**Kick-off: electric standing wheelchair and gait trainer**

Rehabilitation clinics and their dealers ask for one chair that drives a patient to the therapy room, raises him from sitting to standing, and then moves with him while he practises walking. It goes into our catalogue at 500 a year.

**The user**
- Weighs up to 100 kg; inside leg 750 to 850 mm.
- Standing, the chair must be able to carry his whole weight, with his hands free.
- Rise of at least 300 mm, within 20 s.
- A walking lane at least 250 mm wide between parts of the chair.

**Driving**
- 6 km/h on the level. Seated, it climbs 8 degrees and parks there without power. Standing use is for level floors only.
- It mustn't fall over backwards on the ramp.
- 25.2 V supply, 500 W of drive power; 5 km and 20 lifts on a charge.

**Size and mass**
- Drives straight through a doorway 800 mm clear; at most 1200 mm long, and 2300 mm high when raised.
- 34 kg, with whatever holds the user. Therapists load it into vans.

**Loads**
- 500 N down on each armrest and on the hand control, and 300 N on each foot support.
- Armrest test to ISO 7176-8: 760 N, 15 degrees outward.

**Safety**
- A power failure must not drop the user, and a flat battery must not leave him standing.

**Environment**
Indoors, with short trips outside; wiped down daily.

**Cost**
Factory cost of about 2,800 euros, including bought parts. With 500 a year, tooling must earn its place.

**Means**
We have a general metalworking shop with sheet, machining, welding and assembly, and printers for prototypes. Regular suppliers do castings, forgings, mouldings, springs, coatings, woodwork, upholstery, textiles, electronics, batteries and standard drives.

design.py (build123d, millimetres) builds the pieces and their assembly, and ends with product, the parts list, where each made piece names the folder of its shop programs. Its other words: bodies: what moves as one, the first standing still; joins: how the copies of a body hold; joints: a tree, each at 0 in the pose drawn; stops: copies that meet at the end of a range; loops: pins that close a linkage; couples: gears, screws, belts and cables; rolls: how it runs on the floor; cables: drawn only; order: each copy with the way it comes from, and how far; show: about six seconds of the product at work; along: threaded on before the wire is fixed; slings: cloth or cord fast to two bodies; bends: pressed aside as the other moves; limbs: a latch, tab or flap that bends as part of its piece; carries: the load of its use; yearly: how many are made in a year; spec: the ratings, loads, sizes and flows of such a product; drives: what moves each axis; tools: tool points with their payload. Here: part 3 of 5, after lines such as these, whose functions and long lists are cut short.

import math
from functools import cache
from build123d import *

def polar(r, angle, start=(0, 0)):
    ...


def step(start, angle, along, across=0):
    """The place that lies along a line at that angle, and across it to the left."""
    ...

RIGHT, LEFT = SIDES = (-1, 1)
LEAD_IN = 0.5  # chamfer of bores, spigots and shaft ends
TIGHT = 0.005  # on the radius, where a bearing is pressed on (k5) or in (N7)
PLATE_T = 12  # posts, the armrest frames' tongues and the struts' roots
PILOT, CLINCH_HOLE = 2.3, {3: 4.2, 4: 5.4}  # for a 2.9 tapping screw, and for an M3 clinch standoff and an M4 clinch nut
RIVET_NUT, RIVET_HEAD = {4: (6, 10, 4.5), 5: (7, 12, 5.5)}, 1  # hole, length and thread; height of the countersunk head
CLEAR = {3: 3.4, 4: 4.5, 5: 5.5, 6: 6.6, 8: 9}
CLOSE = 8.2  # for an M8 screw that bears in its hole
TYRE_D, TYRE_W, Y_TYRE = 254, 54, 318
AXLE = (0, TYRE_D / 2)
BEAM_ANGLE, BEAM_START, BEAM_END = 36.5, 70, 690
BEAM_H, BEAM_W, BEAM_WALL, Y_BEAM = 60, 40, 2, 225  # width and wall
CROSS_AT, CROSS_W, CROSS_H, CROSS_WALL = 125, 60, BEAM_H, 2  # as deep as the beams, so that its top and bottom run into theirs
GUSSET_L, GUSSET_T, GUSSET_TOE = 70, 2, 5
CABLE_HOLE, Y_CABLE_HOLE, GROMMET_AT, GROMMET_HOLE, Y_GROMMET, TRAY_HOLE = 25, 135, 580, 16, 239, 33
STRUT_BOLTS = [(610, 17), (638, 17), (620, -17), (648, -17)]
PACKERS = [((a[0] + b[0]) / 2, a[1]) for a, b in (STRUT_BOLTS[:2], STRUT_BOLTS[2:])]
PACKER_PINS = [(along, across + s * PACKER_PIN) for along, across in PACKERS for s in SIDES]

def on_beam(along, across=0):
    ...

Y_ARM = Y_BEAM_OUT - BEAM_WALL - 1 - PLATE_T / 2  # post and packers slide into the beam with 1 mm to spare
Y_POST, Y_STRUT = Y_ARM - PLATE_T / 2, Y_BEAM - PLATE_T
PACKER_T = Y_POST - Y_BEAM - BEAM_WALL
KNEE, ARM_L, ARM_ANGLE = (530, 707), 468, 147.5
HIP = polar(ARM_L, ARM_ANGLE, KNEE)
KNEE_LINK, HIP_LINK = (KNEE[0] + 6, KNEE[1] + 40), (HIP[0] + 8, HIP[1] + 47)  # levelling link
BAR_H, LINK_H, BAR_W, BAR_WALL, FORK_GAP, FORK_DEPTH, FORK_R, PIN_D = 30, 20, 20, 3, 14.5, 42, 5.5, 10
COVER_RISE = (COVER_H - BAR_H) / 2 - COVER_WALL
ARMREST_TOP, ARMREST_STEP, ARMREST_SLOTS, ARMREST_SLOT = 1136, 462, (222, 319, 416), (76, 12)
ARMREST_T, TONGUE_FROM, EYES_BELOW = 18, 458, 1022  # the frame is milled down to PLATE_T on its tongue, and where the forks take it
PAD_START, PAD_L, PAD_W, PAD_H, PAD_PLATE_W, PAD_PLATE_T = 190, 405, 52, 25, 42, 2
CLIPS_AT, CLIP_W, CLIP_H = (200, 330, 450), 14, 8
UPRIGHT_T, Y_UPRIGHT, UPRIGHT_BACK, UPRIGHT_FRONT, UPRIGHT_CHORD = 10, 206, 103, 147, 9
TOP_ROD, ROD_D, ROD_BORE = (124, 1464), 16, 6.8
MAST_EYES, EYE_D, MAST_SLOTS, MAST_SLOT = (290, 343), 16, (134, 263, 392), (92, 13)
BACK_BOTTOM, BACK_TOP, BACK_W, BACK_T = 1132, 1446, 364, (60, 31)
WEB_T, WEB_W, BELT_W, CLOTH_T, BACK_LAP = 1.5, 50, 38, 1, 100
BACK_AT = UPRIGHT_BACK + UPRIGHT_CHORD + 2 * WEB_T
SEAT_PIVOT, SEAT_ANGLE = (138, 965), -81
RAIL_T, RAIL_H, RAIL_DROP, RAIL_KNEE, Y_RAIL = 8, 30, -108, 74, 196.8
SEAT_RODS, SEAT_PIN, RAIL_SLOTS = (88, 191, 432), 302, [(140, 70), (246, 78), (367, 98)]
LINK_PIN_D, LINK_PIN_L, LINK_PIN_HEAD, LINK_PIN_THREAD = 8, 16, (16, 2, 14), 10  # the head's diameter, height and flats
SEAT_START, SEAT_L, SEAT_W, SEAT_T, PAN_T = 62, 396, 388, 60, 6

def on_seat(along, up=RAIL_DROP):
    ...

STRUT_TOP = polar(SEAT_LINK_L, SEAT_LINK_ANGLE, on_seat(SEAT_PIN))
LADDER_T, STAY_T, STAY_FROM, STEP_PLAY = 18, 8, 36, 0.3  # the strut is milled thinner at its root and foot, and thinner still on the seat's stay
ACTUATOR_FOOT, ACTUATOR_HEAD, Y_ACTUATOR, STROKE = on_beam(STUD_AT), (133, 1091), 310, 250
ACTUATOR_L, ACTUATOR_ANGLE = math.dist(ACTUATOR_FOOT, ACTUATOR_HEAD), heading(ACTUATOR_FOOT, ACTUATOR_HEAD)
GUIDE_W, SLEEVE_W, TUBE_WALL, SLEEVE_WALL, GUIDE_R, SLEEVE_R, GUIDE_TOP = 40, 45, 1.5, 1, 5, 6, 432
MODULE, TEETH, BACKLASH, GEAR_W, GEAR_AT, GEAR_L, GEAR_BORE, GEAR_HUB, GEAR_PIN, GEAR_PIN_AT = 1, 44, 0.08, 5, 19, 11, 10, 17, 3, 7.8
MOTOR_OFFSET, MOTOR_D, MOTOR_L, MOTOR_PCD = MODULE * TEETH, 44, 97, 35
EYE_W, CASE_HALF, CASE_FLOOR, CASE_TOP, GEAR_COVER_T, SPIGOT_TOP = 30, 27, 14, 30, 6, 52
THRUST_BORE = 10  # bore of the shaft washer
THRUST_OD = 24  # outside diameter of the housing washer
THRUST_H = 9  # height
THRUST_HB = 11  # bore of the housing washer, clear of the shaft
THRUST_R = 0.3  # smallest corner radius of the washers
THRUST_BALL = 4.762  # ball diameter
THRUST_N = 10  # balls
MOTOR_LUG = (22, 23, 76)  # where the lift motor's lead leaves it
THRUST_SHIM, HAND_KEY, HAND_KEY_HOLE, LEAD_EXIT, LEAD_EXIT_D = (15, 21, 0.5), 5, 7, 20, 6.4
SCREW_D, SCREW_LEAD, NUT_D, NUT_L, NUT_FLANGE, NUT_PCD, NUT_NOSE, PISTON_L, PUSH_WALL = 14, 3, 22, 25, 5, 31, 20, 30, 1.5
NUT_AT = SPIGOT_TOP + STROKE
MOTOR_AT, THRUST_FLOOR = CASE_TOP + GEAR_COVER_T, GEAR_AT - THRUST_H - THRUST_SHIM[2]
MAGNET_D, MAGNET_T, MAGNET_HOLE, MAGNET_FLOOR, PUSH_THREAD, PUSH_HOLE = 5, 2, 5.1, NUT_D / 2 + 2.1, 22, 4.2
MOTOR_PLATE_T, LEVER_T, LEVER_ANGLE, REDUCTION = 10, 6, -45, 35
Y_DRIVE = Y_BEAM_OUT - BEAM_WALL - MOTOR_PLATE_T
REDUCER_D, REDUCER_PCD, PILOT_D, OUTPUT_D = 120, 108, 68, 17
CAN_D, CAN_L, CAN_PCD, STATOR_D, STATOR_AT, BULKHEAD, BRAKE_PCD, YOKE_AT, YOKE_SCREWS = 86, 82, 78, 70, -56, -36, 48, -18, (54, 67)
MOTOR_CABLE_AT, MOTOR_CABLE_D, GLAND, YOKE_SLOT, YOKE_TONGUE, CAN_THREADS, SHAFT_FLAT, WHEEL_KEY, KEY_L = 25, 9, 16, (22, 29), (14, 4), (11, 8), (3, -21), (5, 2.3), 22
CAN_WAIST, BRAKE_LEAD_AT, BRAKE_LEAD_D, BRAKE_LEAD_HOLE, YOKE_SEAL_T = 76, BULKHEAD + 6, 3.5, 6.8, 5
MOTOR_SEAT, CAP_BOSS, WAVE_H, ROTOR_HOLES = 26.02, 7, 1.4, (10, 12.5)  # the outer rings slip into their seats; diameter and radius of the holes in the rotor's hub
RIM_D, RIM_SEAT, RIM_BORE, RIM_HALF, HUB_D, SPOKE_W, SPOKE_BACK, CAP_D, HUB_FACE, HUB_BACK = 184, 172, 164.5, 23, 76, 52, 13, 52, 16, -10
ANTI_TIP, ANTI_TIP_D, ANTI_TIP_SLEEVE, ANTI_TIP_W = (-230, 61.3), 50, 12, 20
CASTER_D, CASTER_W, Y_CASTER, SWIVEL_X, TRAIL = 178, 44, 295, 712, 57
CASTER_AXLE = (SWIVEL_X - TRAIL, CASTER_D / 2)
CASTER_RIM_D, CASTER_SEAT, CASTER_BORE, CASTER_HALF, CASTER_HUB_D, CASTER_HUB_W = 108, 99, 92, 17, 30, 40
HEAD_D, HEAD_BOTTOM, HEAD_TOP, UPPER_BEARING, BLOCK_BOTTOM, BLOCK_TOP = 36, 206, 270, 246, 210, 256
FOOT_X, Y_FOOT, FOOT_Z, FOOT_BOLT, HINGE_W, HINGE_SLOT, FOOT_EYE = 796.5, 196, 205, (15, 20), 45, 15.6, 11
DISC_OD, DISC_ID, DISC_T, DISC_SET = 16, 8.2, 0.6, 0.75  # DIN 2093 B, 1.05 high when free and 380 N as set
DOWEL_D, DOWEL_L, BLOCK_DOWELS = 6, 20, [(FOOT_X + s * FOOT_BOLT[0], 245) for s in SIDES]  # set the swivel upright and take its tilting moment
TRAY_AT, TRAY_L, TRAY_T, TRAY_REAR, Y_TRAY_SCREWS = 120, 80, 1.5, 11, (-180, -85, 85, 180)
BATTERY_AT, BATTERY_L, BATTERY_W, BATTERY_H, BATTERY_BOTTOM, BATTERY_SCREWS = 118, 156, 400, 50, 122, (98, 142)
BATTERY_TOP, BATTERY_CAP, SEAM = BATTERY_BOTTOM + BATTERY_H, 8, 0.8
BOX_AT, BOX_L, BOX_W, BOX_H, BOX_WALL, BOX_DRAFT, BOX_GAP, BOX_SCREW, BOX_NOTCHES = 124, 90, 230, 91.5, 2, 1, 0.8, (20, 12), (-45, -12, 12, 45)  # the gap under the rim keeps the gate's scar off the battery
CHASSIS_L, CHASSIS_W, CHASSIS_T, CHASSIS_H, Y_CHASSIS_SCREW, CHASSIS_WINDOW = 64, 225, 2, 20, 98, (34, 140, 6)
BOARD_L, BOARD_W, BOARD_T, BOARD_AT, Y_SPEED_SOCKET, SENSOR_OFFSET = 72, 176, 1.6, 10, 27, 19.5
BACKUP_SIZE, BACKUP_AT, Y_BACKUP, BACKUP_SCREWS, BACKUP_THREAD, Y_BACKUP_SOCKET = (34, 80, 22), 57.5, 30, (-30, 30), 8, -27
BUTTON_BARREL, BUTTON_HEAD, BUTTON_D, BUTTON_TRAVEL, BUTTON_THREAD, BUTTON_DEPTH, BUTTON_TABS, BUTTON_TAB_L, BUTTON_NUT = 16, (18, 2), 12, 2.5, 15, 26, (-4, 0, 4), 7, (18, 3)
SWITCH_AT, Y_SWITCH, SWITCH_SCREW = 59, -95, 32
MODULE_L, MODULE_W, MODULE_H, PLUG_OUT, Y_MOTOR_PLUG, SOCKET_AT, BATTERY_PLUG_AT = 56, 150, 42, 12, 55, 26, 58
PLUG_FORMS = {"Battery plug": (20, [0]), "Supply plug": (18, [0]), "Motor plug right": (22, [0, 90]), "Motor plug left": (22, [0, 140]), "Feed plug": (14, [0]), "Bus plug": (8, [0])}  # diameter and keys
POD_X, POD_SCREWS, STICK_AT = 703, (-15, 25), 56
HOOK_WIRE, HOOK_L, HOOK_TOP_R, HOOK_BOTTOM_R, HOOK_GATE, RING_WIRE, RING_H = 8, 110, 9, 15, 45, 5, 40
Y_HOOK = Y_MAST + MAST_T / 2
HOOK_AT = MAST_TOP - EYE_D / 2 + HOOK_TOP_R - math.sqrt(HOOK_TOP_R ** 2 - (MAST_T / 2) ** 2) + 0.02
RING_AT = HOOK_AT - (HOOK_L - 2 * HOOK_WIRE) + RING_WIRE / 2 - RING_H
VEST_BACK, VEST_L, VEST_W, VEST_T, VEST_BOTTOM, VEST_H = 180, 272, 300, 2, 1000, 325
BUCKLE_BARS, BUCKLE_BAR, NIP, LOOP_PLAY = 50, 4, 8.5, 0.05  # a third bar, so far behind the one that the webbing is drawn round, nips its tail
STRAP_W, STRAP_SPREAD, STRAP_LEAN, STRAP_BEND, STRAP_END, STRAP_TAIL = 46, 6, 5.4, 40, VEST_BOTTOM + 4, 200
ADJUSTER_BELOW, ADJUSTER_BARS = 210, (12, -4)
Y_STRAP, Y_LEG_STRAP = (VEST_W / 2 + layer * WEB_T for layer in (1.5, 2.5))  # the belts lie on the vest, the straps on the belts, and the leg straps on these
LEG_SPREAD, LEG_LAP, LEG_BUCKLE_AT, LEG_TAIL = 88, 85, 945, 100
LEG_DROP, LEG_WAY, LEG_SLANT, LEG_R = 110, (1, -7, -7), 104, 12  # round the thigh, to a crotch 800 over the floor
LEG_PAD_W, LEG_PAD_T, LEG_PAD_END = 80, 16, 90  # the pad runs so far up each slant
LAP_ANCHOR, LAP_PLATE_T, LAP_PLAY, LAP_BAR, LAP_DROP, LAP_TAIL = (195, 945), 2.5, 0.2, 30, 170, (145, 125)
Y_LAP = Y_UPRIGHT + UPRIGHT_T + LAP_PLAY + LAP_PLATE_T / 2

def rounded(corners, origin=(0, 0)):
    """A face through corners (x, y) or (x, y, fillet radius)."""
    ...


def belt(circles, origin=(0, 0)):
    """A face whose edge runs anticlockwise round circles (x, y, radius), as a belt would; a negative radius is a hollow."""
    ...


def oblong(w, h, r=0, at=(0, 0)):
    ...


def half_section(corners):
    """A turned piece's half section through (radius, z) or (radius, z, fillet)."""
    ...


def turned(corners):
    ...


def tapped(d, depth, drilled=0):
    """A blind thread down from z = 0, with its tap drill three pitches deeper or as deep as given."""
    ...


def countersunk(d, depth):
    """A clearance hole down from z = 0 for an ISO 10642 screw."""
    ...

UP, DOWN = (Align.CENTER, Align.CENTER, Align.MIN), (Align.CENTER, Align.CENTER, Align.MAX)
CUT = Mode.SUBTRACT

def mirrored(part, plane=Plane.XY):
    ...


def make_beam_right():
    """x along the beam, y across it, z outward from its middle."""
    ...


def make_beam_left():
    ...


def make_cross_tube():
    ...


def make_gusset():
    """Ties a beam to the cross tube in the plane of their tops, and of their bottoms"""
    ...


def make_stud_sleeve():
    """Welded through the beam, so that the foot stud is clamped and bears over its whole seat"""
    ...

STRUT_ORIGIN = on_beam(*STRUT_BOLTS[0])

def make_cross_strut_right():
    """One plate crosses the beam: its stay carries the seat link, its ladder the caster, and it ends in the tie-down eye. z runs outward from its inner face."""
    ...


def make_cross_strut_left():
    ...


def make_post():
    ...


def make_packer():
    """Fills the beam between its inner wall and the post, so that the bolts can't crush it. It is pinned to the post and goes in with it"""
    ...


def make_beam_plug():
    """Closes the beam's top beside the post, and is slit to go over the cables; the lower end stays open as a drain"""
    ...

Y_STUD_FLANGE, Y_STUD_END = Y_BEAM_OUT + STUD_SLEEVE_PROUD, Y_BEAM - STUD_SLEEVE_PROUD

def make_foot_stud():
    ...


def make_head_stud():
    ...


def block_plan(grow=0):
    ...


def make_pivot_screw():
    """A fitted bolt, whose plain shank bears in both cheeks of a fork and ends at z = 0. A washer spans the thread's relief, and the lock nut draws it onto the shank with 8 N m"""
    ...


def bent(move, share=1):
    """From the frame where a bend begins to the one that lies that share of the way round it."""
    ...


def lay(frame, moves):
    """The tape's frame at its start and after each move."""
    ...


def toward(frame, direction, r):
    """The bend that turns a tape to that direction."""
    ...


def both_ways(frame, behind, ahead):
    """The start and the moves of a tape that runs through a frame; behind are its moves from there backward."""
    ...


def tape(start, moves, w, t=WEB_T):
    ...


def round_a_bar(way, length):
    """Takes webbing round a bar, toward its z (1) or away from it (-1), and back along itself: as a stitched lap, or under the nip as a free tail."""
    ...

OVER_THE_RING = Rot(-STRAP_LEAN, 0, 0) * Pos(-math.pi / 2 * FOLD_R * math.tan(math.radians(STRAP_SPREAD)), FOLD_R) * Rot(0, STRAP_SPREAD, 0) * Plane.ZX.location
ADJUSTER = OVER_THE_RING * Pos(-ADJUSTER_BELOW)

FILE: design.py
def down_the_vest(frame, way):
    """From a frame on a leaning leg to the vest's side, and down it to the hem."""
    lean, spread, bend = math.radians(STRAP_LEAN), math.radians(STRAP_SPREAD), (way * STRAP_LEAN, STRAP_BEND, STRAP_SPREAD)
    free = (Y_HOOK + frame.position.Y - Y_STRAP - (STRAP_BEND + WEB_T / 2) * (1 - math.cos(lean))) / (math.sin(lean) * math.cos(spread))
    return [free, bend, (RING_AT + lay(frame, [free, bend])[-1].position.Z - STRAP_END) / math.cos(spread)]


def hanging_strap_path():
    fold = (-180, RING_WIRE / 2, STRAP_SPREAD)
    behind = [ADJUSTER_BELOW - ADJUSTER_BARS[0], *round_a_bar(1, 1.5 * STRAP_W)]
    return *both_ways(OVER_THE_RING, behind, [fold, *down_the_vest(OVER_THE_RING * bent(fold), -1)]), STRAP_W


def make_hanging_strap_left():
    """Stitched round the slider's upper bar, and folded over the ring, through which it runs as the slider is set."""
    return tape(*hanging_strap_path())


def make_hanging_strap_right():
    return mirrored(make_hanging_strap_left(), Plane.XZ)


def rear_strap_path():
    frame = ADJUSTER * Pos(ADJUSTER_BARS[1]) * Rot(0, 0, 180)
    return *both_ways(frame, round_a_bar(1, STRAP_TAIL), down_the_vest(frame, 1)), STRAP_W


def make_rear_strap_left():
    """Rises from the vest to the slider; its free tail sets the harness's height."""
    return tape(*rear_strap_path())


def make_rear_strap_right():
    return mirrored(make_rear_strap_left(), Plane.XZ)


def leg_strap_path():
    """From its lap on the rear strap round the inside of the thigh, and up through the buckle to a free tail."""
    start = Plane((-LEG_SPREAD, Y_LEG_STRAP, LEG_LAP), (0, 0, -1), (0, 1, 0)).location
    half = [toward(start, LEG_WAY, LEG_R), LEG_SLANT]
    half.append(toward(lay(start, half)[-1], (1, 0, 0), LEG_R))
    crotch = -2 * lay(start, half)[-1].position.X
    other = [(*move[:2], -move[2]) if isinstance(move, tuple) else move for move in half[::-1]]
    return start, [LEG_LAP + LEG_DROP, *half, crotch, *other, LEG_BUCKLE_AT - BUCKLE_BARS / 2 - VEST_BOTTOM + LEG_DROP, *round_a_bar(1, LEG_TAIL)], BELT_W


def make_leg_strap_left():
    return tape(*leg_strap_path())


def make_leg_strap_right():
    return mirrored(make_leg_strap_left(), Plane.XZ)


def make_leg_strap_pad():
    """A bought sleeve that slides on the strap, drawn as it lies on the left one. It spreads 500 N over 80 x 176 mm, to 36 kPa"""
    start, moves, w = leg_strap_path()
    slant, crotch = lay(start, moves)[2], moves[3:6]
    with BuildPart() as pad:
        add(tape(slant * Pos(LEG_SLANT - LEG_PAD_END), [LEG_PAD_END, *crotch, LEG_PAD_END], LEG_PAD_W, LEG_PAD_T))
        add(tape(slant, [LEG_SLANT, *crotch, LEG_SLANT], w + 1), mode=CUT)
    return pad.part


def leg_tab_path():
    return Plane((0, 0, LEG_LAP), (0, 0, -1), (1, 0, 0)).location, [LEG_LAP + VEST_BOTTOM - LEG_BUCKLE_AT - BUCKLE_BARS / 2, *round_a_bar(1, 1.5 * BELT_W)], BELT_W


def make_leg_tab():
    """Hangs the leg buckle from the hanging strap's end, and swings forward with the thigh."""
    return tape(*leg_tab_path())


# About the left anchor's pin: where the lap strap leaves the anchor's bar.
LAP_START = Plane((0, (BUCKLE_BAR + WEB_T) / 2, -LAP_BAR), (0, 0, -1), (0, 1, 0)).location


def lap_strap_path():
    return *both_ways(LAP_START, round_a_bar(-1, 1.5 * WEB_W), [LAP_DROP, *round_a_bar(1, LAP_TAIL[0]), (-180, WEB_T), LAP_TAIL[1]]), WEB_W


def make_lap_strap():
    """Half of the lap belt, hanging open. It is stitched round its anchor and drawn through its half of the buckle; the folded tails let the belt out from 470 to 950."""
    return tape(*lap_strap_path())


# ---------------------------------------------------------------- bought parts

def socket(part, across, top, depth):
    with BuildPart() as screw:
        add(part)
        with BuildSketch(Plane.XY.offset(top)):
            RegularPolygon(across / 2, 6, major_radius=False)
        extrude(amount=-depth, mode=CUT)
    return screw.part


def shank(d, length):
    return [(0, -length), (0.4 * d, -length), (d / 2, 0.1 * d - length)]


@cache
def make_cap_screw(d, length):
    head, key = {3: (5.5, 2.5), 4: (7, 3), 5: (8.5, 4), 6: (10, 5), 8: (13, 6)}[d]
    return socket(turned(shank(d, length) + [(d / 2, 0), (head / 2, 0), (head / 2, 0.9 * d), (head / 2 - 0.1 * d, d), (0, d)]), key, d, 0.55 * d)


@cache
def make_button_screw(d, length):
    head, key = {3: (5.7, 2), 4: (7.6, 2.5), 5: (9.5, 3), 6: (10.5, 4), 8: (14, 5)}[d]
    k = 0.55 * d
    return socket(turned(shank(d, length) + [(d / 2, 0), (head / 2, 0), (head / 2, 0.15 * k), (0.42 * head, 0.6 * k), (0.6 * key, k), (0, k)]), key, k, 0.6 * k)


@cache
def make_sunk_screw(d, length):
    return socket(turned(shank(d, length) + [(d / 2, -0.62 * d), (1.12 * d, 0), (0, 0)]), {3: 2, 4: 2.5, 5: 3, 8: 5}[d], 0, 0.4 * d)


@cache
def make_tapping_screw(length):
    with BuildPart() as screw:
        add(turned([(0, -length), (0.3, -length), (1.45, 2.3 - length), (1.45, 0), (2.75, 0), (2.75, 1.4), (1.8, 2.4), (0, 2.4)]))
        with Locations((0, 0, 2.4), Location((0, 0, 2.4), (0, 0, 90))):
            Box(2.8, 0.6, 2.4, mode=CUT)
    return screw.part


SHOULDER = {8: (6, 11, 13, 5.5, 4)}  # ISO 7379: thread, its length, head, its height, key


@cache
def make_shoulder_screw(d, length):
    """The shoulder's end is at z = 0."""
    m, thread, head, k, key = SHOULDER[d]
    r = d / 2 - 0.015
    return socket(turned(shank(m, thread) + [(m / 2, 0), (r, 0), (r, length), (head / 2, length), (head / 2, length + k - 0.6), (head / 2 - 0.6, length + k), (0, length + k)]), key, length + k, 0.6 * k)


@cache
def make_lock_nut(d):
    across = {6: 10, 8: 13, 10: 16}[d]
    with BuildPart() as nut:
        with BuildSketch():
            RegularPolygon(across / 2, 6, major_radius=False)
        extrude(amount=0.85 * d)
        revolve(half_section([(0, 0), (across / 2, 0), (0.6 * across, 0.13 * d), (0.6 * across, d), (0, d)]), Axis.Z, mode=Mode.INTERSECT)
        with Locations((0, 0, 0.85 * d)):
            Cone(0.47 * across, 0.4 * across, 0.3 * d, align=UP)
        Hole(d / 2)
    return nut.part


@cache
def make_ring(bore, outside, t):
    """A washer, shim, spacer or bearing ring."""
    return turned([(bore / 2, 0), (outside / 2, 0), (outside / 2, t), (bore / 2, t)])


BEARINGS = {608: (8, 22, 7), 6000: (10, 26, 8), 6001: (12, 28, 8)}


def ball_row(number, play):
    d, outside, w = BEARINGS[number]
    return Pos(Z=w / 3 - play) * make_ring(d + 1, d + 0.32 * (outside - d) + 1.3 + 2 * play, w / 3 + 2 * play)


def make_inner_ring(number):
    d, outside, w = BEARINGS[number]
    return make_ring(d, d + 0.32 * (outside - d), w) + ball_row(number, 0)


def make_outer_ring(number):
    d, outside, w = BEARINGS[number]
    return make_ring(d + 0.32 * (outside - d) + 0.5, outside, w) - ball_row(number, 0.05)


@cache
def make_bush(d, length, flange):
    """Flanged composite bush; the flange's underside is at z = 0."""
    return turned([(d / 2, 1), (d / 2, 1 - length), (d / 2 + 0.8, 1 - length), (d / 2 + 1, 1.6 - length), (d / 2 + 1, 0), (flange / 2, 0), (flange / 2, 1)])


@cache
def make_key(w, length):
    with BuildPart() as key:
        with BuildSketch(Plane.YZ):
            SlotOverall(length, w, rotation=90)
        extrude(amount=w)
    return key.part


def make_grommet(hole, bore, outside):
    """For a 2 mm wall, which lies from z = 0 up."""
    a, r, b = bore / 2, hole / 2, outside / 2
    return turned([(a, -2, 0.4), (b, -2, 0.8), (b, 0, 0.8), (r, 0), (r, 2), (b, 2, 0.8), (b, 4, 0.8), (a, 4, 0.4)])


def make_cable_gland():
    with BuildPart() as gland:
        add(turned([(0, -8), (GLAND / 2, -8), (GLAND / 2, 0), (7.6, 0), (7.6, 5.5), (10.6, 5.5), (10.6, 19), (10, 20), (7.6, 25), (0, 25)]))
        with BuildSketch():
            RegularPolygon(19 / 2, 6, major_radius=False)
        extrude(amount=3.5)
        Hole(MOTOR_CABLE_D / 2 + 0.05)
    return gland.part


def make_o_ring(bore, cord):
    with BuildPart() as ring:
        Torus((bore + cord) / 2, cord / 2)
    return ring.part


def make_dowel():
    r = DOWEL_D / 2
    return turned([(0, 0), (0.8 * r, 0), (r, 0.2 * r), (r, DOWEL_L - 0.2 * r), (0.8 * r, DOWEL_L), (0, DOWEL_L)])


def make_disc_spring():
    """As set; its outer edge stands on z = 0."""
    return turned([(DISC_OD / 2, 0), (DISC_OD / 2, DISC_T), (DISC_ID / 2, DISC_SET), (DISC_ID / 2, DISC_SET - DISC_T)])


def make_wave_washer():
    """For a 6000 bearing, at its working height."""
    t, turns = 0.3, [10 * k for k in range(36)]
    wave = (WAVE_H - t) / 2
    rims = [Edge.make_spline([(*polar(d / 2, a), wave + wave * math.cos(math.radians(3 * a))) for a in turns], periodic=True) for d in (21.4, 25.6)]
    with BuildPart() as washer:
        extrude(Face.make_surface_from_curves(*rims), t, dir=(0, 0, 1))
    return washer.part


def make_cable_clip():
    """The cables run along x."""
    with BuildPart() as clip:
        extrude(Plane.YZ * oblong(CLIP_W, CLIP_H, 1), 6, both=True)
        extrude(Plane.YZ * oblong(CLIP_W - 3, CLIP_H - 2.4, 1), 6, both=True, mode=CUT)
    return clip.part


def make_rivet_nut(d):
    hole, length, thread = RIVET_NUT[d]
    r, neck = hole / 2 + 0.02, d / 2 + 0.3
    return turned([(neck, 0), (hole / 2 + RIVET_HEAD, 0), (r, 0.02 - RIVET_HEAD), (r, 0.5 - length), (r - 0.5, -length), (d / 2, -length), (d / 2, thread - length), (neck, thread - length)])


def make_clinch_nut():
    r = CLINCH_HOLE[4] / 2
    return turned([(2, -0.9), (r, -0.9), (r, 0), (3.95, 0), (3.95, 2), (2, 2)])


def make_spring_pin():
    """ISO 8752, 3 x 16, with its middle at the origin."""
    r, half = GEAR_PIN / 2, 8
    with BuildPart() as pin:
        add(turned([(r - 0.6, -half), (r - 0.3, -half), (r, 0.6 - half), (r, half - 0.6), (r - 0.3, half), (r - 0.6, half)]))
        with Locations((0, -r)):
            Box(0.36, GEAR_PIN, 2 * half, mode=CUT)
    return pin.part


def tyre(d, w, seat, flange, half, lip, grooves, depth):
    """A solid tyre that is stretched over its rim, with slanted grooves in both shoulders."""
    r, stretch = d / 2, 0.975
    side = [(stretch * seat / 2, half - lip), (stretch * flange / 2, half - lip), (stretch * flange / 2, half), (flange / 2 + 0.3 * (r - flange / 2), w / 2, 12), (r, w / 2, 0.42 * w)]
    with BuildPart() as body:
        revolve(half_section(side + [(p[0], -p[1], *p[2:]) for p in reversed(side)]), Axis.Z)
        for s in SIDES:
            with PolarLocations(r - 0.42 * w, grooves, s * 90 / grooves):
                with Locations(Location((0, 0, s * 0.08 * w), (0, 0, 0)) * Rot(0, -s * 38, 0) * Rot(s * 25, 0, 0) * Pos(0.42 * w - depth, 0, 0)):
                    Box(12, 2.6, 0.6 * w, align=(Align.MIN, Align.CENTER, Align.CENTER), mode=CUT)
    return body.part


def make_drive_tyre():
    return tyre(TYRE_D, TYRE_W, RIM_SEAT, RIM_D, RIM_HALF, 4, 48, 4.5)


def make_caster_tyre():
    return tyre(CASTER_D, CASTER_W, CASTER_SEAT, CASTER_RIM_D, CASTER_HALF, 3.5, 36, 2.5)


def make_anti_tip_wheel():
    r, bore, w = ANTI_TIP_D / 2, ANTI_TIP_SLEEVE / 2 + 0.1, ANTI_TIP_W
    return turned([(bore, 0.2), (10, 0.2), (10, 4), (17, 4), (17, 1), (r, 1, 4), (r, w - 1, 4), (17, w - 1), (17, w - 4), (10, w - 4), (10, w - 0.2), (bore, w - 0.2)])


def make_head_cap():
    return turned([(0, 5), (HEAD_D / 2, 4, 2), (HEAD_D / 2, 0), (14.35, 0), (14.35, -6), (13.6, -7), (12, -7), (12, 2), (0, 2)])


def make_marker():
    """A red reflector that follows the caster block's corner."""
    with BuildPart() as marker:
        extrude(block_plan(2), 13, both=True)
        extrude(block_plan(), 13, both=True, mode=CUT)
        extrude(Plane.XZ.offset(-20) * rounded([(38, -13, 12), (112, -13), (112, 13), (38, 13, 12)]), 46, mode=Mode.INTERSECT)
        split(bisect_by=Plane((38, -10, 0), z_dir=(0.3, 1, 0)))
    return marker.part


WHEEL_AT = Y_TYRE - Y_DRIVE


def make_reducer_case():
    t, r, nose = MOTOR_PLATE_T, REDUCER_D / 2, WHEEL_AT + HUB_BACK - 2
    with BuildPart() as case:
        revolve(half_section([(8.2, -3), (PILOT_D / 2 - 0.6, -3), (PILOT_D / 2 - 0.02, -2.4), (PILOT_D / 2 - 0.02, t + 4.5), (44, t + 4.5), (44, t), (r, t), (r, t + 5), (48, t + 5), (48, 42, 5), (23, 44), (22, nose), (8.7, nose),
                              (8.7, 36), (38, 36), (38, 20), (8.2, 20)]), Axis.Z)
        with Locations((0, 0, 41)):
            with PolarLocations(33, 12):
                Box(22, 3, 6, align=UP)
        with PolarLocations(REDUCER_PCD / 2, 6):
            Hole(CLEAR[5] / 2)
    return case.part


def d_bore(start, length):
    """The rotor shaft's section, for the parts that it drives."""
    return Solid.make_cylinder(4, length, Plane.XY.offset(start)) - Solid.make_box(2, 8, length, Plane((3.02, -4, start)))


def make_reducer_input():
    with BuildPart() as sun:
        add(turned([(0, -2), (8, -2), (8, 20.3), (10, 20.3), (10, 26), (0, 26)]))
        add(d_bore(-2, 20), mode=CUT)
    return sun.part

def make_reducer_output():
    r, hub, end = OUTPUT_D / 2 - 0.01, WHEEL_AT + HUB_BACK, WHEEL_AT + HUB_FACE - 0.5
    with BuildPart() as shaft:
        add(turned([(0, 26.5), (36, 26.5), (36, 35.7), (r, 35.7), (r, hub - 1.7), (12, hub - 1.7), (12, hub), (r, hub), (r, end - LEAD_IN), (r - LEAD_IN, end), (0, end)]))
        with Locations((OUTPUT_D / 2 - 3, 0, hub + 13)):
            add(make_key(5, KEY_L), mode=CUT)
        with Locations((0, 0, end)):
            add(tapped(6, 16), mode=CUT)
    return shaft.part


def make_stator():
    """Stack, potted windings and Hall board; the stack's rim seats at z = 0."""
    r = STATOR_D / 2
    return turned([(25.5, 0), (26.5, 0), (26.5, 5, 2), (r - 2.5, 5, 2), (r - 2.5, 0), (r, 0), (r, -10), (r - 2.5, -10), (r - 2.5, -15, 2), (30, -15), (30, -16), (25.5, -16), (25.5, -14.4), (26.5, -14.4), (26.5, -10), (25.5, -10)])


def make_brake_body():
    with BuildPart() as brake:
        add(turned([(9, 0), (28, 0), (28, 29), (9, 29), (9, 26), (21, 26), (21, 21.4), (9, 21.4)]))
        with PolarLocations(BRAKE_PCD / 2, 3, 60):
            Hole(CLEAR[3] / 2)
        with Locations(*[Location((0, s * 27, YOKE_AT - BULKHEAD), (-90 * s, 0, 0)) for s in SIDES]):
            Cylinder(1.5, 4.6, align=UP)
        with Locations((-29, 0, BRAKE_LEAD_AT - BULKHEAD)):
            Box(4, 6, 8)  # its lead leaves here
        with Locations((30, 0, 11)):
            Box(5.8, 12.8, 6.5)  # the yoke presses this microswitch when the brake is released by hand
    return brake.part


def make_brake_disc():
    with BuildPart() as disc:
        add(turned([(0, 16), (7, 16), (7, 21.7), (20, 21.7), (20, 25.7), (7, 25.7), (7, 28), (0, 28)]))
        add(d_bore(16, 12), mode=CUT)
    return disc.part


def make_brake_yoke():
    """Tilts on the brake's pins and draws its armature back."""
    with BuildPart() as yoke:
        Cylinder(31.6, 6)
        with Locations((-4, 0)):
            Box(40, 70, 6, align=(Align.MAX, Align.CENTER, Align.CENTER), mode=CUT)
        extrude(oblong(48, YOKE_TONGUE[0], 2, (50, 0)), YOKE_TONGUE[1] / 2, both=True)
        Hole(28.6)
        Cylinder(1.55, 70, rotation=(90, 0, 0), mode=CUT)
        with Locations(*[(x, 0) for x in YOKE_SCREWS]):
            Hole(4 / 2)
    return yoke.part


def make_lift_motor():
    r = MOTOR_D / 2
    with BuildPart() as motor:
        add(turned([(5.1, -2), (10.98, -2), (10.98, 0), (r, 0), (r, 32), (r - 1, 32), (r - 1, MOTOR_L - 10), (r - 3, MOTOR_L - 10), (r - 3, MOTOR_L, 2), (0, MOTOR_L), (0, 12), (5.1, 12)]))
        extrude(Pos(Z=MOTOR_LUG[2]) * belt([(0, 0, 12), (*MOTOR_LUG[:2], 3.5)]), 10)
        with Locations(Rot(180, 0, 0)):
            with PolarLocations(MOTOR_PCD / 2, 4, 45):
                add(tapped(4, 8), mode=CUT)
    return motor.part


def thrust_helper(bore, outside):
    with BuildPart() as washer:
        Cylinder(outside / 2, (THRUST_H - 0.55 * THRUST_BALL) / 2, align=(Align.CENTER, Align.CENTER, Align.MIN))
        Cylinder(bore / 2, THRUST_H, mode=Mode.SUBTRACT)
        fillet(washer.edges().filter_by(GeomType.CIRCLE).group_by(Axis.Z)[0], THRUST_R)
        with Locations((0, 0, THRUST_H / 2 + 0.02 * THRUST_BALL - 0.02)):
            Torus((THRUST_BORE + THRUST_OD) / 4, 0.52 * THRUST_BALL, mode=Mode.SUBTRACT)  # the groove that the balls run in
    return washer.part


def make_thrust_housing_washer():
    return thrust_helper(THRUST_HB, THRUST_OD)


def make_thrust_balls():
    with BuildPart() as balls:
        Cylinder((THRUST_BORE + THRUST_OD) / 4 + 0.58 * THRUST_BALL, 0.35 * THRUST_BALL)  # the cage
        Cylinder((THRUST_BORE + THRUST_OD) / 4 - 0.58 * THRUST_BALL, THRUST_H, mode=Mode.SUBTRACT)
        with PolarLocations((THRUST_BORE + THRUST_OD) / 4, THRUST_N):
            Sphere(THRUST_BALL / 2)
    return Pos(0, 0, THRUST_H / 2) * balls.part


def make_thrust_shaft_washer():
    return Location((0, 0, THRUST_H), (180, 0, 0)) * thrust_helper(THRUST_BORE, THRUST_OD - 0.2)


PIN_AT, GEAR_SEAT = GEAR_AT + GEAR_PIN_AT, GEAR_BORE / 2 - 0.01


def make_lift_motor_shaft():
    with BuildPart() as shaft:
        add(turned([(0, CASE_FLOOR), (4.5, CASE_FLOOR), (GEAR_SEAT, CASE_FLOOR + LEAD_IN), (GEAR_SEAT, MOTOR_AT + 11.8), (0, MOTOR_AT + 11.8)]))
        with BuildSketch(Plane.XY.offset(CASE_FLOOR)):
            RegularPolygon(HAND_KEY / 2, 6, major_radius=False)
        extrude(amount=6, mode=CUT)
        with Locations((0, 0, PIN_AT)):
            Cylinder(GEAR_PIN / 2, GEAR_HUB, rotation=(90, 0, 0), mode=CUT)
    return shaft.part


def make_lead_screw():
    """Tr14 x 3, with its journal and pin hole."""
    top, r = NUT_AT + NUT_L, SCREW_D / 2
    with BuildPart() as screw:
        add(turned([(0, GEAR_AT - 4), (4.5, GEAR_AT - 4), (GEAR_SEAT, GEAR_AT - 3.5), (GEAR_SEAT, CASE_TOP), (5 + TIGHT, CASE_TOP + LEAD_IN), (5 + TIGHT, CASE_TOP + 8), (r, CASE_TOP + 8), (r, top), (0, top)]))
        with Locations((0, 0, PIN_AT)):
            Cylinder(GEAR_PIN / 2, GEAR_HUB, rotation=(90, 0, 0), mode=CUT)
        with Locations((0, 0, top)):
            add(tapped(6, 12), mode=CUT)
    return screw.part


def make_lead_nut():
    with BuildPart() as nut:
        with BuildSketch():
            SlotOverall(41, NUT_D, rotation=45)
        extrude(amount=NUT_FLANGE)
        Cylinder(NUT_NOSE / 2, NUT_L, align=UP)  # M20 x 1
        Hole(SCREW_D / 2 + 0.05)
        with Locations(Rot(180, 0, 0)):
            with PolarLocations(NUT_PCD / 2, 2, -45):
                add(countersunk(4, NUT_FLANGE), mode=CUT)
    return nut.part


def make_limit_strip():
    """Two reed switches, closed until the magnet comes, on a strip that lies in a corner of the guide tube."""
    a, r = GUIDE_W / 2 - TUBE_WALL, GUIDE_R - TUBE_WALL
    with BuildPart() as switches:
        extrude(Pos(Z=SPIGOT_TOP + 2) * rounded([(-a, a, r), (-a, a - 7), (7 - a, a)]), STROKE + 40)
        with Locations(*[Location((*polar(a * math.sqrt(2) - 5, 135), SPIGOT_TOP + NUT_FLANGE + PISTON_L / 2 + z), (0, 0, 135)) for z in (0, STROKE)]):
            Box(5, 4, 16)
    return switches.part


BATTERY_TOP_SCREWS = [(BOX_AT, s * Y_CHASSIS_SCREW) for s in SIDES] + [(SWITCH_AT, Y_SWITCH + s * SWITCH_SCREW) for s in SIDES]


BATTERY_SOCKET = Location((BATTERY_PLUG_AT, Y_SWITCH, 0), (180, 0, 0))  # under the edge that overhangs the tray


def make_battery():
    with BuildPart() as battery:
        extrude(Plane.XZ * oblong(BATTERY_L, BATTERY_H, 5, (BATTERY_AT, BATTERY_H / 2)), BATTERY_W / 2, both=True)
        seam = oblong(BATTERY_L + 2, BATTERY_H + 2, 5, (BATTERY_AT, BATTERY_H / 2)) - oblong(BATTERY_L - SEAM, BATTERY_H - SEAM, 5, (BATTERY_AT, BATTERY_H / 2))
        for s in SIDES:  # the end caps, their screws, and the joint between the halves of the case
            extrude(Plane.XZ.offset(s * (BATTERY_W / 2 - BATTERY_CAP)) * seam, SEAM / 2, both=True, mode=CUT)
            with BuildSketch(Plane.XZ.offset(s * BATTERY_W / 2)):
                with Locations((BATTERY_AT, BATTERY_H / 2)):
                    with GridLocations(BATTERY_L - 12, BATTERY_H - 12, 2, 2):
                        Circle(2.5)
            extrude(amount=-2 * s, mode=CUT)
            with Locations((BATTERY_AT + s * BATTERY_L / 2, 0, BATTERY_H / 2)):
                Box(SEAM, BATTERY_W - 2 * BATTERY_CAP, SEAM, mode=CUT)
        with Locations(*[Location((x, s * BATTERY_W / 2, 10), (-90 * s, 0, 0)) for x in BATTERY_SCREWS for s in SIDES], *[(x, y, BATTERY_H) for x, y in BATTERY_TOP_SCREWS]):
            add(tapped(5, 10), mode=CUT)
        with Locations(BATTERY_SOCKET):
            add(keyed(*PLUG_FORMS["Battery plug"], 10), mode=CUT)
    return battery.part


SOCKETS = {**{name: Location((-MODULE_L / 2, y, SOCKET_AT), (0, -90, 0)) for name, y in (("Motor plug right", -Y_MOTOR_PLUG), ("Supply plug", 0), ("Motor plug left", Y_MOTOR_PLUG))},
           **{name: Location((0, s * MODULE_W / 2, SOCKET_AT), (-90 * s, 0, 0)) for name, s in (("Bus plug", RIGHT), ("Feed plug", LEFT))}}


def keyed(d, keys, depth):
    return Solid.make_cylinder(d / 2, depth, Plane.XY.offset(-depth)) + [Rot(0, 0, angle) * Solid.make_box(3, 3, depth, Plane((d / 2 - 1.5, -1.5, -depth))) for angle in keys]


def make_plug(name):
    d, keys = PLUG_FORMS[name]
    with BuildPart() as plug:
        add(keyed(d + 0.4, keys, 9))
        add(turned([(0, 0), (d / 2 + 2, 0), (d / 2 + 2, PLUG_OUT - 4), (d / 2 - 1, PLUG_OUT), (0, PLUG_OUT)]))
    return plug.part


def make_drive_controller():
    with BuildPart() as module:
        extrude(oblong(MODULE_L, MODULE_W + 36, 6), 4)
        extrude(oblong(MODULE_L, MODULE_W, 6), MODULE_H)
        with Locations(*[(x, 0, MODULE_H) for x in (-6, 1, 15, 22)]):
            Box(4, MODULE_W - 24, 10, align=DOWN, mode=CUT)
        for name, place in SOCKETS.items():
            with Locations(place):
                add(keyed(*PLUG_FORMS[name], 10), mode=CUT)
        with Locations(*[(0, y) for y in Y_TRAY_SCREWS[1:3]]):
            Hole(CLEAR[5] / 2)
    return module.part


def make_switch_case():
    with BuildPart() as case:
        extrude(oblong(30, 2 * SWITCH_SCREW + 12, 4), 2.5)
        extrude(oblong(32, 50, 4), 34, taper=3)
        with Locations(*[(0, s * SWITCH_SCREW) for s in SIDES]):
            Hole(CLEAR[5] / 2)
        with Locations((0, -24, 21)):
            Box(20, 8, 16, mode=CUT)
    return case.part


def make_switch_rocker():
    with BuildPart() as rocker:
        extrude(Pos(Z=21) * rounded([(-10, -20), (-10, -27, 1), (0, -25.5), (10, -25.5, 1), (10, -20)]), 8, both=True)
    return rocker.part


def make_backup_battery():
    """Its back, with two threaded inserts, lies at z = 0."""
    with BuildPart() as case:
        extrude(oblong(*BACKUP_SIZE[:2], 3), -BACKUP_SIZE[2])
        with Locations(*[(0, y) for y in BACKUP_SCREWS]):
            add(tapped(4, BACKUP_THREAD), mode=CUT)
    return case.part


def make_button_body():
    """Its head seats on the panel at z = 0."""
    (head, k), r = BUTTON_HEAD, BUTTON_BARREL / 2
    with BuildPart() as body:
        add(turned([(0, -BUTTON_DEPTH), (r - 1, -BUTTON_DEPTH), (r - 1, -BUTTON_THREAD), (r, -BUTTON_THREAD), (r, 0), (head / 2, 0), (head / 2, k - 0.8), (head / 2 - 0.8, k), (0, k)]))
        with Locations(*[(x, 0, -BUTTON_DEPTH) for x in BUTTON_TABS]):
            Box(0.5, 2.8, BUTTON_TAB_L, align=DOWN)
        with Locations((0, 0, k - 2.6 - BUTTON_TRAVEL)):
            Cylinder(BUTTON_D / 2 + 0.1, 9, align=UP, mode=CUT)
    return body.part


def make_button_cap():
    top = BUTTON_HEAD[1] + 0.3
    return turned([(0, top - 2.8), (BUTTON_D / 2, top - 2.8), (BUTTON_D / 2, top, 0.25), (0, top)])


def make_button_nut():
    with BuildPart() as nut:
        with BuildSketch(Plane.XY.offset(-BOX_WALL)):
            RegularPolygon(BUTTON_NUT[0] / 2, 6, major_radius=False)
            Circle(BUTTON_BARREL / 2 + 0.04, mode=CUT)
        extrude(amount=-BUTTON_NUT[1])
    return nut.part


POD_SEAM, POD_CASE_SCREW = Plane((0, 0, 36), z_dir=(-1, 0, 3)), (40, 25)  # between the shells of its case
POD_ROWS = [(-45, 44, 22, 44, 9), (-36, 62, 6, 60, 16), (-26, 70, 0, 63, 14), (0, 74, 0, 64, 14), (24, 76, 0, 64, 14), (39, 78, 0, 68, 14), (53, 80, 23, 71, 14), (80, 80, 45, 77, 12), (108, 72, 64, 86, 9), (121, 50, 71, 81, 4)]  # x, width, bottom, top, corner


def pod_skin(inset=0):
    with BuildPart() as skin:
        loft([Plane.YZ.offset(x) * oblong(w - 2 * inset, top - bottom - 2 * inset, r - inset, (0, (top + bottom) / 2)) for x, w, bottom, top, r in POD_ROWS], ruled=True)
    return skin.part


def make_joystick_pod():
    with BuildPart() as seam:
        extrude(POD_SEAM * oblong(300, 100), SEAM / 2, both=True)
        add(pod_skin(SEAM), mode=CUT)
    with BuildPart() as pod:
        add(pod_skin())
        add(seam.part, mode=CUT)
        with Locations(*[(POD_CASE_SCREW[0], s * POD_ROWS[5][1] / 2, POD_CASE_SCREW[1]) for s in SIDES]):
            Cylinder(3, 6, rotation=(90, 0, 0), mode=CUT)
        with Locations(*[Location((x, y, z), (0, -14, 0)) for x, y, z in ((48, -14, 69), (48, 14, 69), (68, -16, 73.5), (68, 16, 73.5), (90, -17, 79), (90, 0, 79), (90, 17, 79))]):
            Cylinder(6, 4.5)  # speed, lift, horn and power keys
        revolve(half_section([(0, STICK_AT - 6.2), (6.2, STICK_AT - 6.2, 6), (6.2, STICK_AT + 3), (9, 70), (0, 70)]), Axis.Z, mode=CUT)
        with Locations(Location((66, 0, 33), (0, -39, 0))):
            Cylinder(8, 24, mode=CUT)  # XLR charger socket
        with Locations(*[Location((x, 0, 0), (180, 0, 0)) for x in POD_SCREWS]):
            add(tapped(5, 10), mode=CUT)
    return pod.part


def make_joystick_boot():
    return turned([(10, 0), (19, 0), (15, 4), (20, 7), (14.5, 11), (19, 15), (14, 19), (16.5, 22), (13, 25), (12, 25)])


def make_joystick():
    with BuildPart() as stick:
        Sphere(6)
        add(turned([(0, 0), (2.5, 0), (2.5, 37), (11, 37), (8.5, 43), (9.5, 73, 5), (0, 73)]))
    return stick.part


def wire_loop(circles, d):
    """A closed ring of round wire, standing in the XZ plane."""
    path = (Plane.XZ * belt(circles)).outer_wire()
    with BuildPart() as loop:
        with BuildSketch(Plane(path @ 0, z_dir=path % 0)):
            Circle(d / 2)
        sweep(path=path)
    return loop.part


HOOK_ENDS = [(0, -HOOK_TOP_R, HOOK_TOP_R + HOOK_WIRE / 2), (0, 2 * HOOK_WIRE + HOOK_BOTTOM_R - HOOK_L, HOOK_BOTTOM_R + HOOK_WIRE / 2)]
HOOK_SPLAY = math.degrees(math.asin((HOOK_BOTTOM_R - HOOK_TOP_R) / (HOOK_ENDS[0][1] - HOOK_ENDS[1][1])))
GATE = Pos(Z=-HOOK_TOP_R) * Rot(0, -HOOK_SPLAY, 0) * Pos(HOOK_ENDS[0][2], 0, -1 - HOOK_GATE)


def make_snap_hook():
    """Its narrow end bears at the origin."""
    with BuildPart() as hook:
        add(wire_loop(HOOK_ENDS, HOOK_WIRE))
        with Locations(GATE):
            Cylinder(HOOK_WIRE, HOOK_GATE, align=UP, mode=CUT)
    return hook.part


def make_hook_gate():
    r = HOOK_WIRE / 2
    return turned([(0, 0), (r, 0), (r, 16), (r + 1.5, 18), (r + 1.5, HOOK_GATE - 7), (r, HOOK_GATE - 5), (r, HOOK_GATE), (0, HOOK_GATE)])


def make_d_ring():
    r = (WEB_W + RING_WIRE) / 2 + 2
    return wire_loop([(5 - r, 5, 5), (r - 5, 5, 5), (0, RING_H - r, r)], RING_WIRE)


BAR_AT, NIP_AT = (BUCKLE_BAR + WEB_T) / 2, (BUCKLE_BAR + 3 * WEB_T) / 2 + LOOP_PLAY  # over the middle of the loaded webbing


def make_adjuster():
    """A ladder lock, in the frame of its webbing."""
    inside, bars = STRAP_W + 2, [(ADJUSTER_BARS[0], BAR_AT), (ADJUSTER_BARS[1] - NIP, NIP_AT), (ADJUSTER_BARS[1], BAR_AT)]
    with BuildPart() as slider:
        extrude(Plane.XZ * belt([(*bar, BUCKLE_BAR / 2 + 0.5) for bar in bars]), inside / 2 + BUCKLE_BAR, both=True)
        Box(80, inside, 20, mode=CUT)
        with Locations(*[(x, 0, z) for x, z in bars]):
            Cylinder(BUCKLE_BAR / 2, inside, rotation=(90, 0, 0))
    return slider.part


def make_buckle():
    """A quick-release buckle, closed; it lies on x = 0, with its ladder lock toward -y."""
    half = BUCKLE_BARS / 2
    with BuildPart() as buckle:
        extrude(Plane.YZ * oblong(BUCKLE_BARS + NIP + 10, BELT_W + 9, 4, (-NIP / 2, 0)), 12)
        chamfer(buckle.edges().group_by(Axis.X)[-1], 2)
        with GridLocations(0, BUCKLE_BARS + 18, 1, 2):
            Box(30, 30, BELT_W + 1.5, mode=CUT)
        with Locations((WEB_T / 2 + BAR_AT, half), (WEB_T / 2 + BAR_AT, -half), (WEB_T / 2 + NIP_AT, -half - NIP)):
            Cylinder(BUCKLE_BAR / 2, BELT_W + 4)
        with Locations((12, 0)):
            Box(3, 18, 24)  # the release button
    return buckle.part


def make_lap_anchor():
    """Swivels on its pin, which lies along y, so that it lines up with the belt."""
    reach = WEB_W / 2 + 2
    with BuildPart() as anchor:
        extrude(Plane.XZ * belt([(-reach, -LAP_BAR, 4), (reach, -LAP_BAR, 4), (reach, 9 - LAP_BAR, 4), (0, 0, 10), (-reach, 9 - LAP_BAR, 4)]), LAP_PLATE_T / 2, both=True)
        with Locations((0, 0, -LAP_BAR)):
            Box(WEB_W + 2, 10, 12, mode=CUT)
            Cylinder(BUCKLE_BAR / 2, 2 * reach, rotation=(0, 90, 0))
        with Locations(Rot(-90, 0, 0)):
            Cylinder(7, LINK_PIN_L - UPRIGHT_T - 2 * LAP_PLAY - LAP_PLATE_T / 2, align=UP)
            Hole(CLOSE / 2)
    return anchor.part


def lap_lock():
    """The ladder lock of either half of the lap buckle, in the frame of its webbing."""
    inside, bars = WEB_W + 2, [(-NIP, NIP_AT), (0, BAR_AT)]
    with BuildPart() as lock:
        extrude(Plane.XZ * belt([*[(*bar, BUCKLE_BAR / 2 + 0.5) for bar in bars[:1]], (0, BAR_AT - 1, BUCKLE_BAR / 2 + 0.5), (12, 1, 1.5)]), inside / 2 + BUCKLE_BAR, both=True)
        with Locations((-10, 0)):
            Box(36, inside, 20, mode=CUT)
        with Locations(*[(x, 0, z) for x, z in bars]):
            Cylinder(BUCKLE_BAR / 2, inside, rotation=(90, 0, 0))
    return lock.part


def make_lap_buckle():
    with BuildPart() as buckle:
        extrude(oblong(42, WEB_W + 6, 8, (31, 0)), 5, both=True)
        chamfer(buckle.faces().filter_by(Plane.XY).edges(), 1.5)
        add(lap_lock())
        with Locations((52, 0, 1)):
            Box(52, 23, 2.4, mode=CUT)  # takes the tongue
        with Locations((30, 0, 5)):
            Box(18, 26, 1.6)  # the release button
    return buckle.part


def make_lap_tongue():
    with BuildPart() as tongue:
        add(lap_lock())
        extrude(oblong(32, 22, 5, (26, 0)) - oblong(10, 12, 2, (31, 0)), 2)
    return tongue.part


def make_board_standoff():
    return make_ring(3, CLINCH_HOLE[3], BOARD_AT)


def make_magnet():
    return turned([(0, 0), (MAGNET_D / 2, 0), (MAGNET_D / 2, MAGNET_T), (0, MAGNET_T)])


# ---------------------------------------------------------------- places

def way(angle):
    return (math.cos(math.radians(angle)), 0, math.sin(math.radians(angle)))


def spot(s, place, y):
    return (place[0], s * y, place[1])


def flat(s, y, place=(0, 0), angle=0, t=0):
    """A plate drawn as in the side view, lying from y to y + t on side s."""
    return Plane(spot(s, place, y + (t if s == LEFT else 0)), way(angle), (0, -1, 0)).location


def outward(s, place, y, angle=0):
    return Plane(spot(s, place, y), way(angle), (0, s, 0)).location


def inward(s, place, y):
    return Plane(spot(s, place, y), (1, 0, 0), (0, -s, 0)).location


def leaning(place, angle, y=0):
    """x at that angle in the side view, and z square to it."""
    return Plane((place[0], y, place[1]), way(angle), way(angle + 90)).location


FLIP, X_UP, Z_TO_Y = Rot(180, 0, 0), Rot(0, -90, 0), {s: Rot(-90 * s, 0, 0) for s in SIDES}
ON_BEAMS, ON_SEAT = leaning(AXLE, BEAM_ANGLE), leaning(SEAT_PIVOT, SEAT_ANGLE)
DRIVE = {s: outward(s, AXLE, Y_DRIVE, LEVER_ANGLE) for s in SIDES}
WHEEL = {s: outward(s, AXLE, Y_TYRE) for s in SIDES}
SWIVEL = {s: Pos(SWIVEL_X, s * Y_CASTER) for s in SIDES}
CASTER = {s: outward(s, CASTER_AXLE, Y_CASTER) for s in SIDES}
FOOT = {s: Pos(FOOT_X, s * Y_FOOT, FOOT_Z) for s in SIDES}
HINGE = {s: FOOT[s] * Rot(0, 0, 90 - 90 * s) for s in SIDES}
COVER_START = step(KNEE, ARM_ANGLE, 0, -COVER_RISE)
COVER = {s: flat(s, Y_ARM, COVER_START, ARM_ANGLE) for s in SIDES}
GUARDS = [COVER[s] * end for s in SIDES for end in (Rot(0, 0, 180), Pos(ARM_L))]
ACTUATOR = {s: leaning(ACTUATOR_FOOT, ACTUATOR_ANGLE - 90, s * Y_ACTUATOR) for s in SIDES}
HEAD = {s: ACTUATOR[s] * Pos(Z=ACTUATOR_L) for s in SIDES}
PINION = {s: ACTUATOR[s] * Pos(MOTOR_OFFSET) * Rot(0, 0, 180 / TEETH) for s in SIDES}
CONTROL, SWITCH = ON_BEAMS * Pos(BOX_AT, 0, BATTERY_TOP), ON_BEAMS * Pos(SWITCH_AT, Y_SWITCH, BATTERY_TOP)
POWER = ON_BEAMS * Pos(CROSS_AT, 0, CROSS_H / 2 + TRAY_T)
HOOK = {s: Pos(MAST_EYES[0], s * Y_HOOK, HOOK_AT) * Rot(0, 0, 90 * s) for s in SIDES}
RING = {s: Pos(MAST_EYES[0], s * Y_HOOK, RING_AT) for s in SIDES}
LEG_TAB = {s: Pos(MAST_EYES[0] + LEG_SPREAD, s * Y_LEG_STRAP, VEST_BOTTOM) * Rot(0, 0, 90 * s) for s in SIDES}
LAP = {s: Pos(*spot(s, LAP_ANCHOR, Y_LAP)) * Rot(0, 0, 90 - 90 * s) for s in SIDES}
BUTTON = CONTROL * Pos(0, BOX_W / 2, BOX_GAP) * Rot(BOX_DRAFT, 0, 0) * Pos(Z=BACKUP_AT) * Z_TO_Y[LEFT]
BACKUP = CONTROL * Pos(-BOX_L / 2, Y_BACKUP, BOX_GAP) * Rot(0, BOX_DRAFT, 0) * Pos(Z=BACKUP_AT) * X_UP
BACKREST = Plane((BACK_AT, 0, BACK_BOTTOM), (0, 0, 1), (1, 0, 0)).location
ON_PAN = ON_SEAT * Pos(SEAT_START + SEAT_L / 2, 0, RAIL_DROP + ROD_D / 2 + PAN_T)
REST_TOP = ARMREST_TOP + PAD_PLATE_T
POD = Pos(POD_X, RIGHT * Y_ARM, ARMREST_TOP)
BATTERY = ON_BEAMS * Pos(Z=BATTERY_BOTTOM)
Y_PLUG = Y_POST - PACKER_T / 2
LINK_PIN = on_seat(SEAT_PIN)
BAR_PINS = [KNEE, KNEE_LINK, HIP, HIP_LINK]
Y_RAIL_OUT, Y_POST_OUT, Y_ARMREST_OUT, Y_UPRIGHT_OUT = Y_RAIL + RAIL_T, Y_POST + PLATE_T, Y_POST + ARMREST_T, Y_UPRIGHT + UPRIGHT_T
Y_STAY_PIN, Y_SEAT_PIN = Y_STRUT + STAY_T - LINK_PIN_L, Y_UPRIGHT_OUT - BAR_W  # the inner ends of their shanks
HIP_PINS = {s: [outward(s, STRUT_TOP, Y_STAY_PIN), outward(s, LAP_ANCHOR, Y_UPRIGHT)] for s in SIDES}


def ring_of(diameter, count, start, z):
    return [Pos(*polar(diameter / 2, start + 360 * k / count), z) for k in range(count)]


def copies(part, places):
    return [place * part for place in places]


def pairs(part, place):
    """The copies of the right side and then of the left; place(s) gives one place or several."""
    places = []
    for s in SIDES:
        found = place(s)
        places += found if isinstance(found, list) else [found]
    return copies(part, places)


if __name__ == "__main__":
    pivot_screw, washer6, washer8, wide_washer8, wide_washer6 = make_pivot_screw(), make_ring(6.4, 12, 1.6), make_ring(8.4, 16, 1.6), make_ring(8.4, 24, 2), make_ring(6.6, 22, 2)
    assembly = Compound(children=[
        ON_BEAMS * Pos(CROSS_AT) * Rot(0, 0, 90) * make_cross_tube(),  # Cross tube-1
        flat(RIGHT, Y_BEAM + BEAM_W / 2, AXLE, BEAM_ANGLE) * make_beam_right(),  # Beam right-1
        flat(LEFT, Y_BEAM + BEAM_W / 2, AXLE, BEAM_ANGLE) * make_beam_left(),  # Beam left-1
        *pairs(make_gusset(), lambda s: [ON_BEAMS * Pos(CROSS_AT + CROSS_W / 2, s * Y_BEAM, k * (BEAM_H / 2 - BEAM_WALL - GUSSET_T / 2) - GUSSET_T / 2) * Rot(0, 0, -45 - 45 * s) for k in SIDES]),  # Gusset
        *pairs(make_stud_sleeve(), lambda s: outward(s, ACTUATOR_FOOT, Y_STUD_END)),  # Stud sleeve
        *pairs(make_post(), lambda s: flat(s, Y_POST, KNEE, 0, PLATE_T)),  # Post
        *pairs(make_packer(), lambda s: [flat(s, Y_BEAM + BEAM_WALL, on_beam(*p), BEAM_ANGLE, PACKER_T) for p in PACKERS]),  # Packer
        *pairs(make_spring_pin(), lambda s: [outward(s, on_beam(*p), Y_POST) for p in PACKER_PINS]),  # Packer pin
        *pairs(make_beam_plug(), lambda s: ON_BEAMS * Pos(BEAM_END, s * Y_PLUG) * X_UP),  # Beam plug
        *pairs(make_grommet(CABLE_HOLE, 19, 31), lambda s: [ON_BEAMS * Pos(CROSS_AT, s * Y_BEAM) * Z_TO_Y[s], ON_BEAMS * Pos(CROSS_AT, s * Y_CABLE_HOLE, CROSS_H / 2 - CROSS_WALL)]),  # Duct grommet
        *copies(make_rivet_nut(5), [ON_BEAMS * Pos(CROSS_AT, y, CROSS_H / 2) for y in Y_TRAY_SCREWS]),  # Tray nut
        flat(RIGHT, Y_STRUT, STRUT_ORIGIN) * make_cross_strut_right(),  # Cross strut right-1
        flat(LEFT, Y_STRUT, STRUT_ORIGIN) * make_cross_strut_left(),  # Cross strut left-1
        *pairs(washer8, lambda s: [inward(s, on_beam(*b), Y_STRUT) for b in STRUT_BOLTS]),  # Strut washer
        *pairs(make_button_screw(8, 50), lambda s: [inward(s, on_beam(*b), Y_STRUT - 1.6) for b in STRUT_BOLTS]),  # Strut screw
        *pairs(make_foot_stud(), lambda s: outward(s, ACTUATOR_FOOT, Y_STUD_FLANGE)),  # Foot stud
        *pairs(make_head_stud(), lambda s: outward(s, ACTUATOR_HEAD, Y_ARMREST_OUT)),  # Head stud
        *pairs(wide_washer8, lambda s: [inward(s, ACTUATOR_FOOT, Y_STUD_END), inward(s, ACTUATOR_HEAD, Y_POST)]),  # Stud washer
        *pairs(make_button_screw(8, 16), lambda s: [inward(s, ACTUATOR_FOOT, Y_STUD_END - 2), inward(s, ACTUATOR_HEAD, Y_POST - 2)]),  # Stud screw
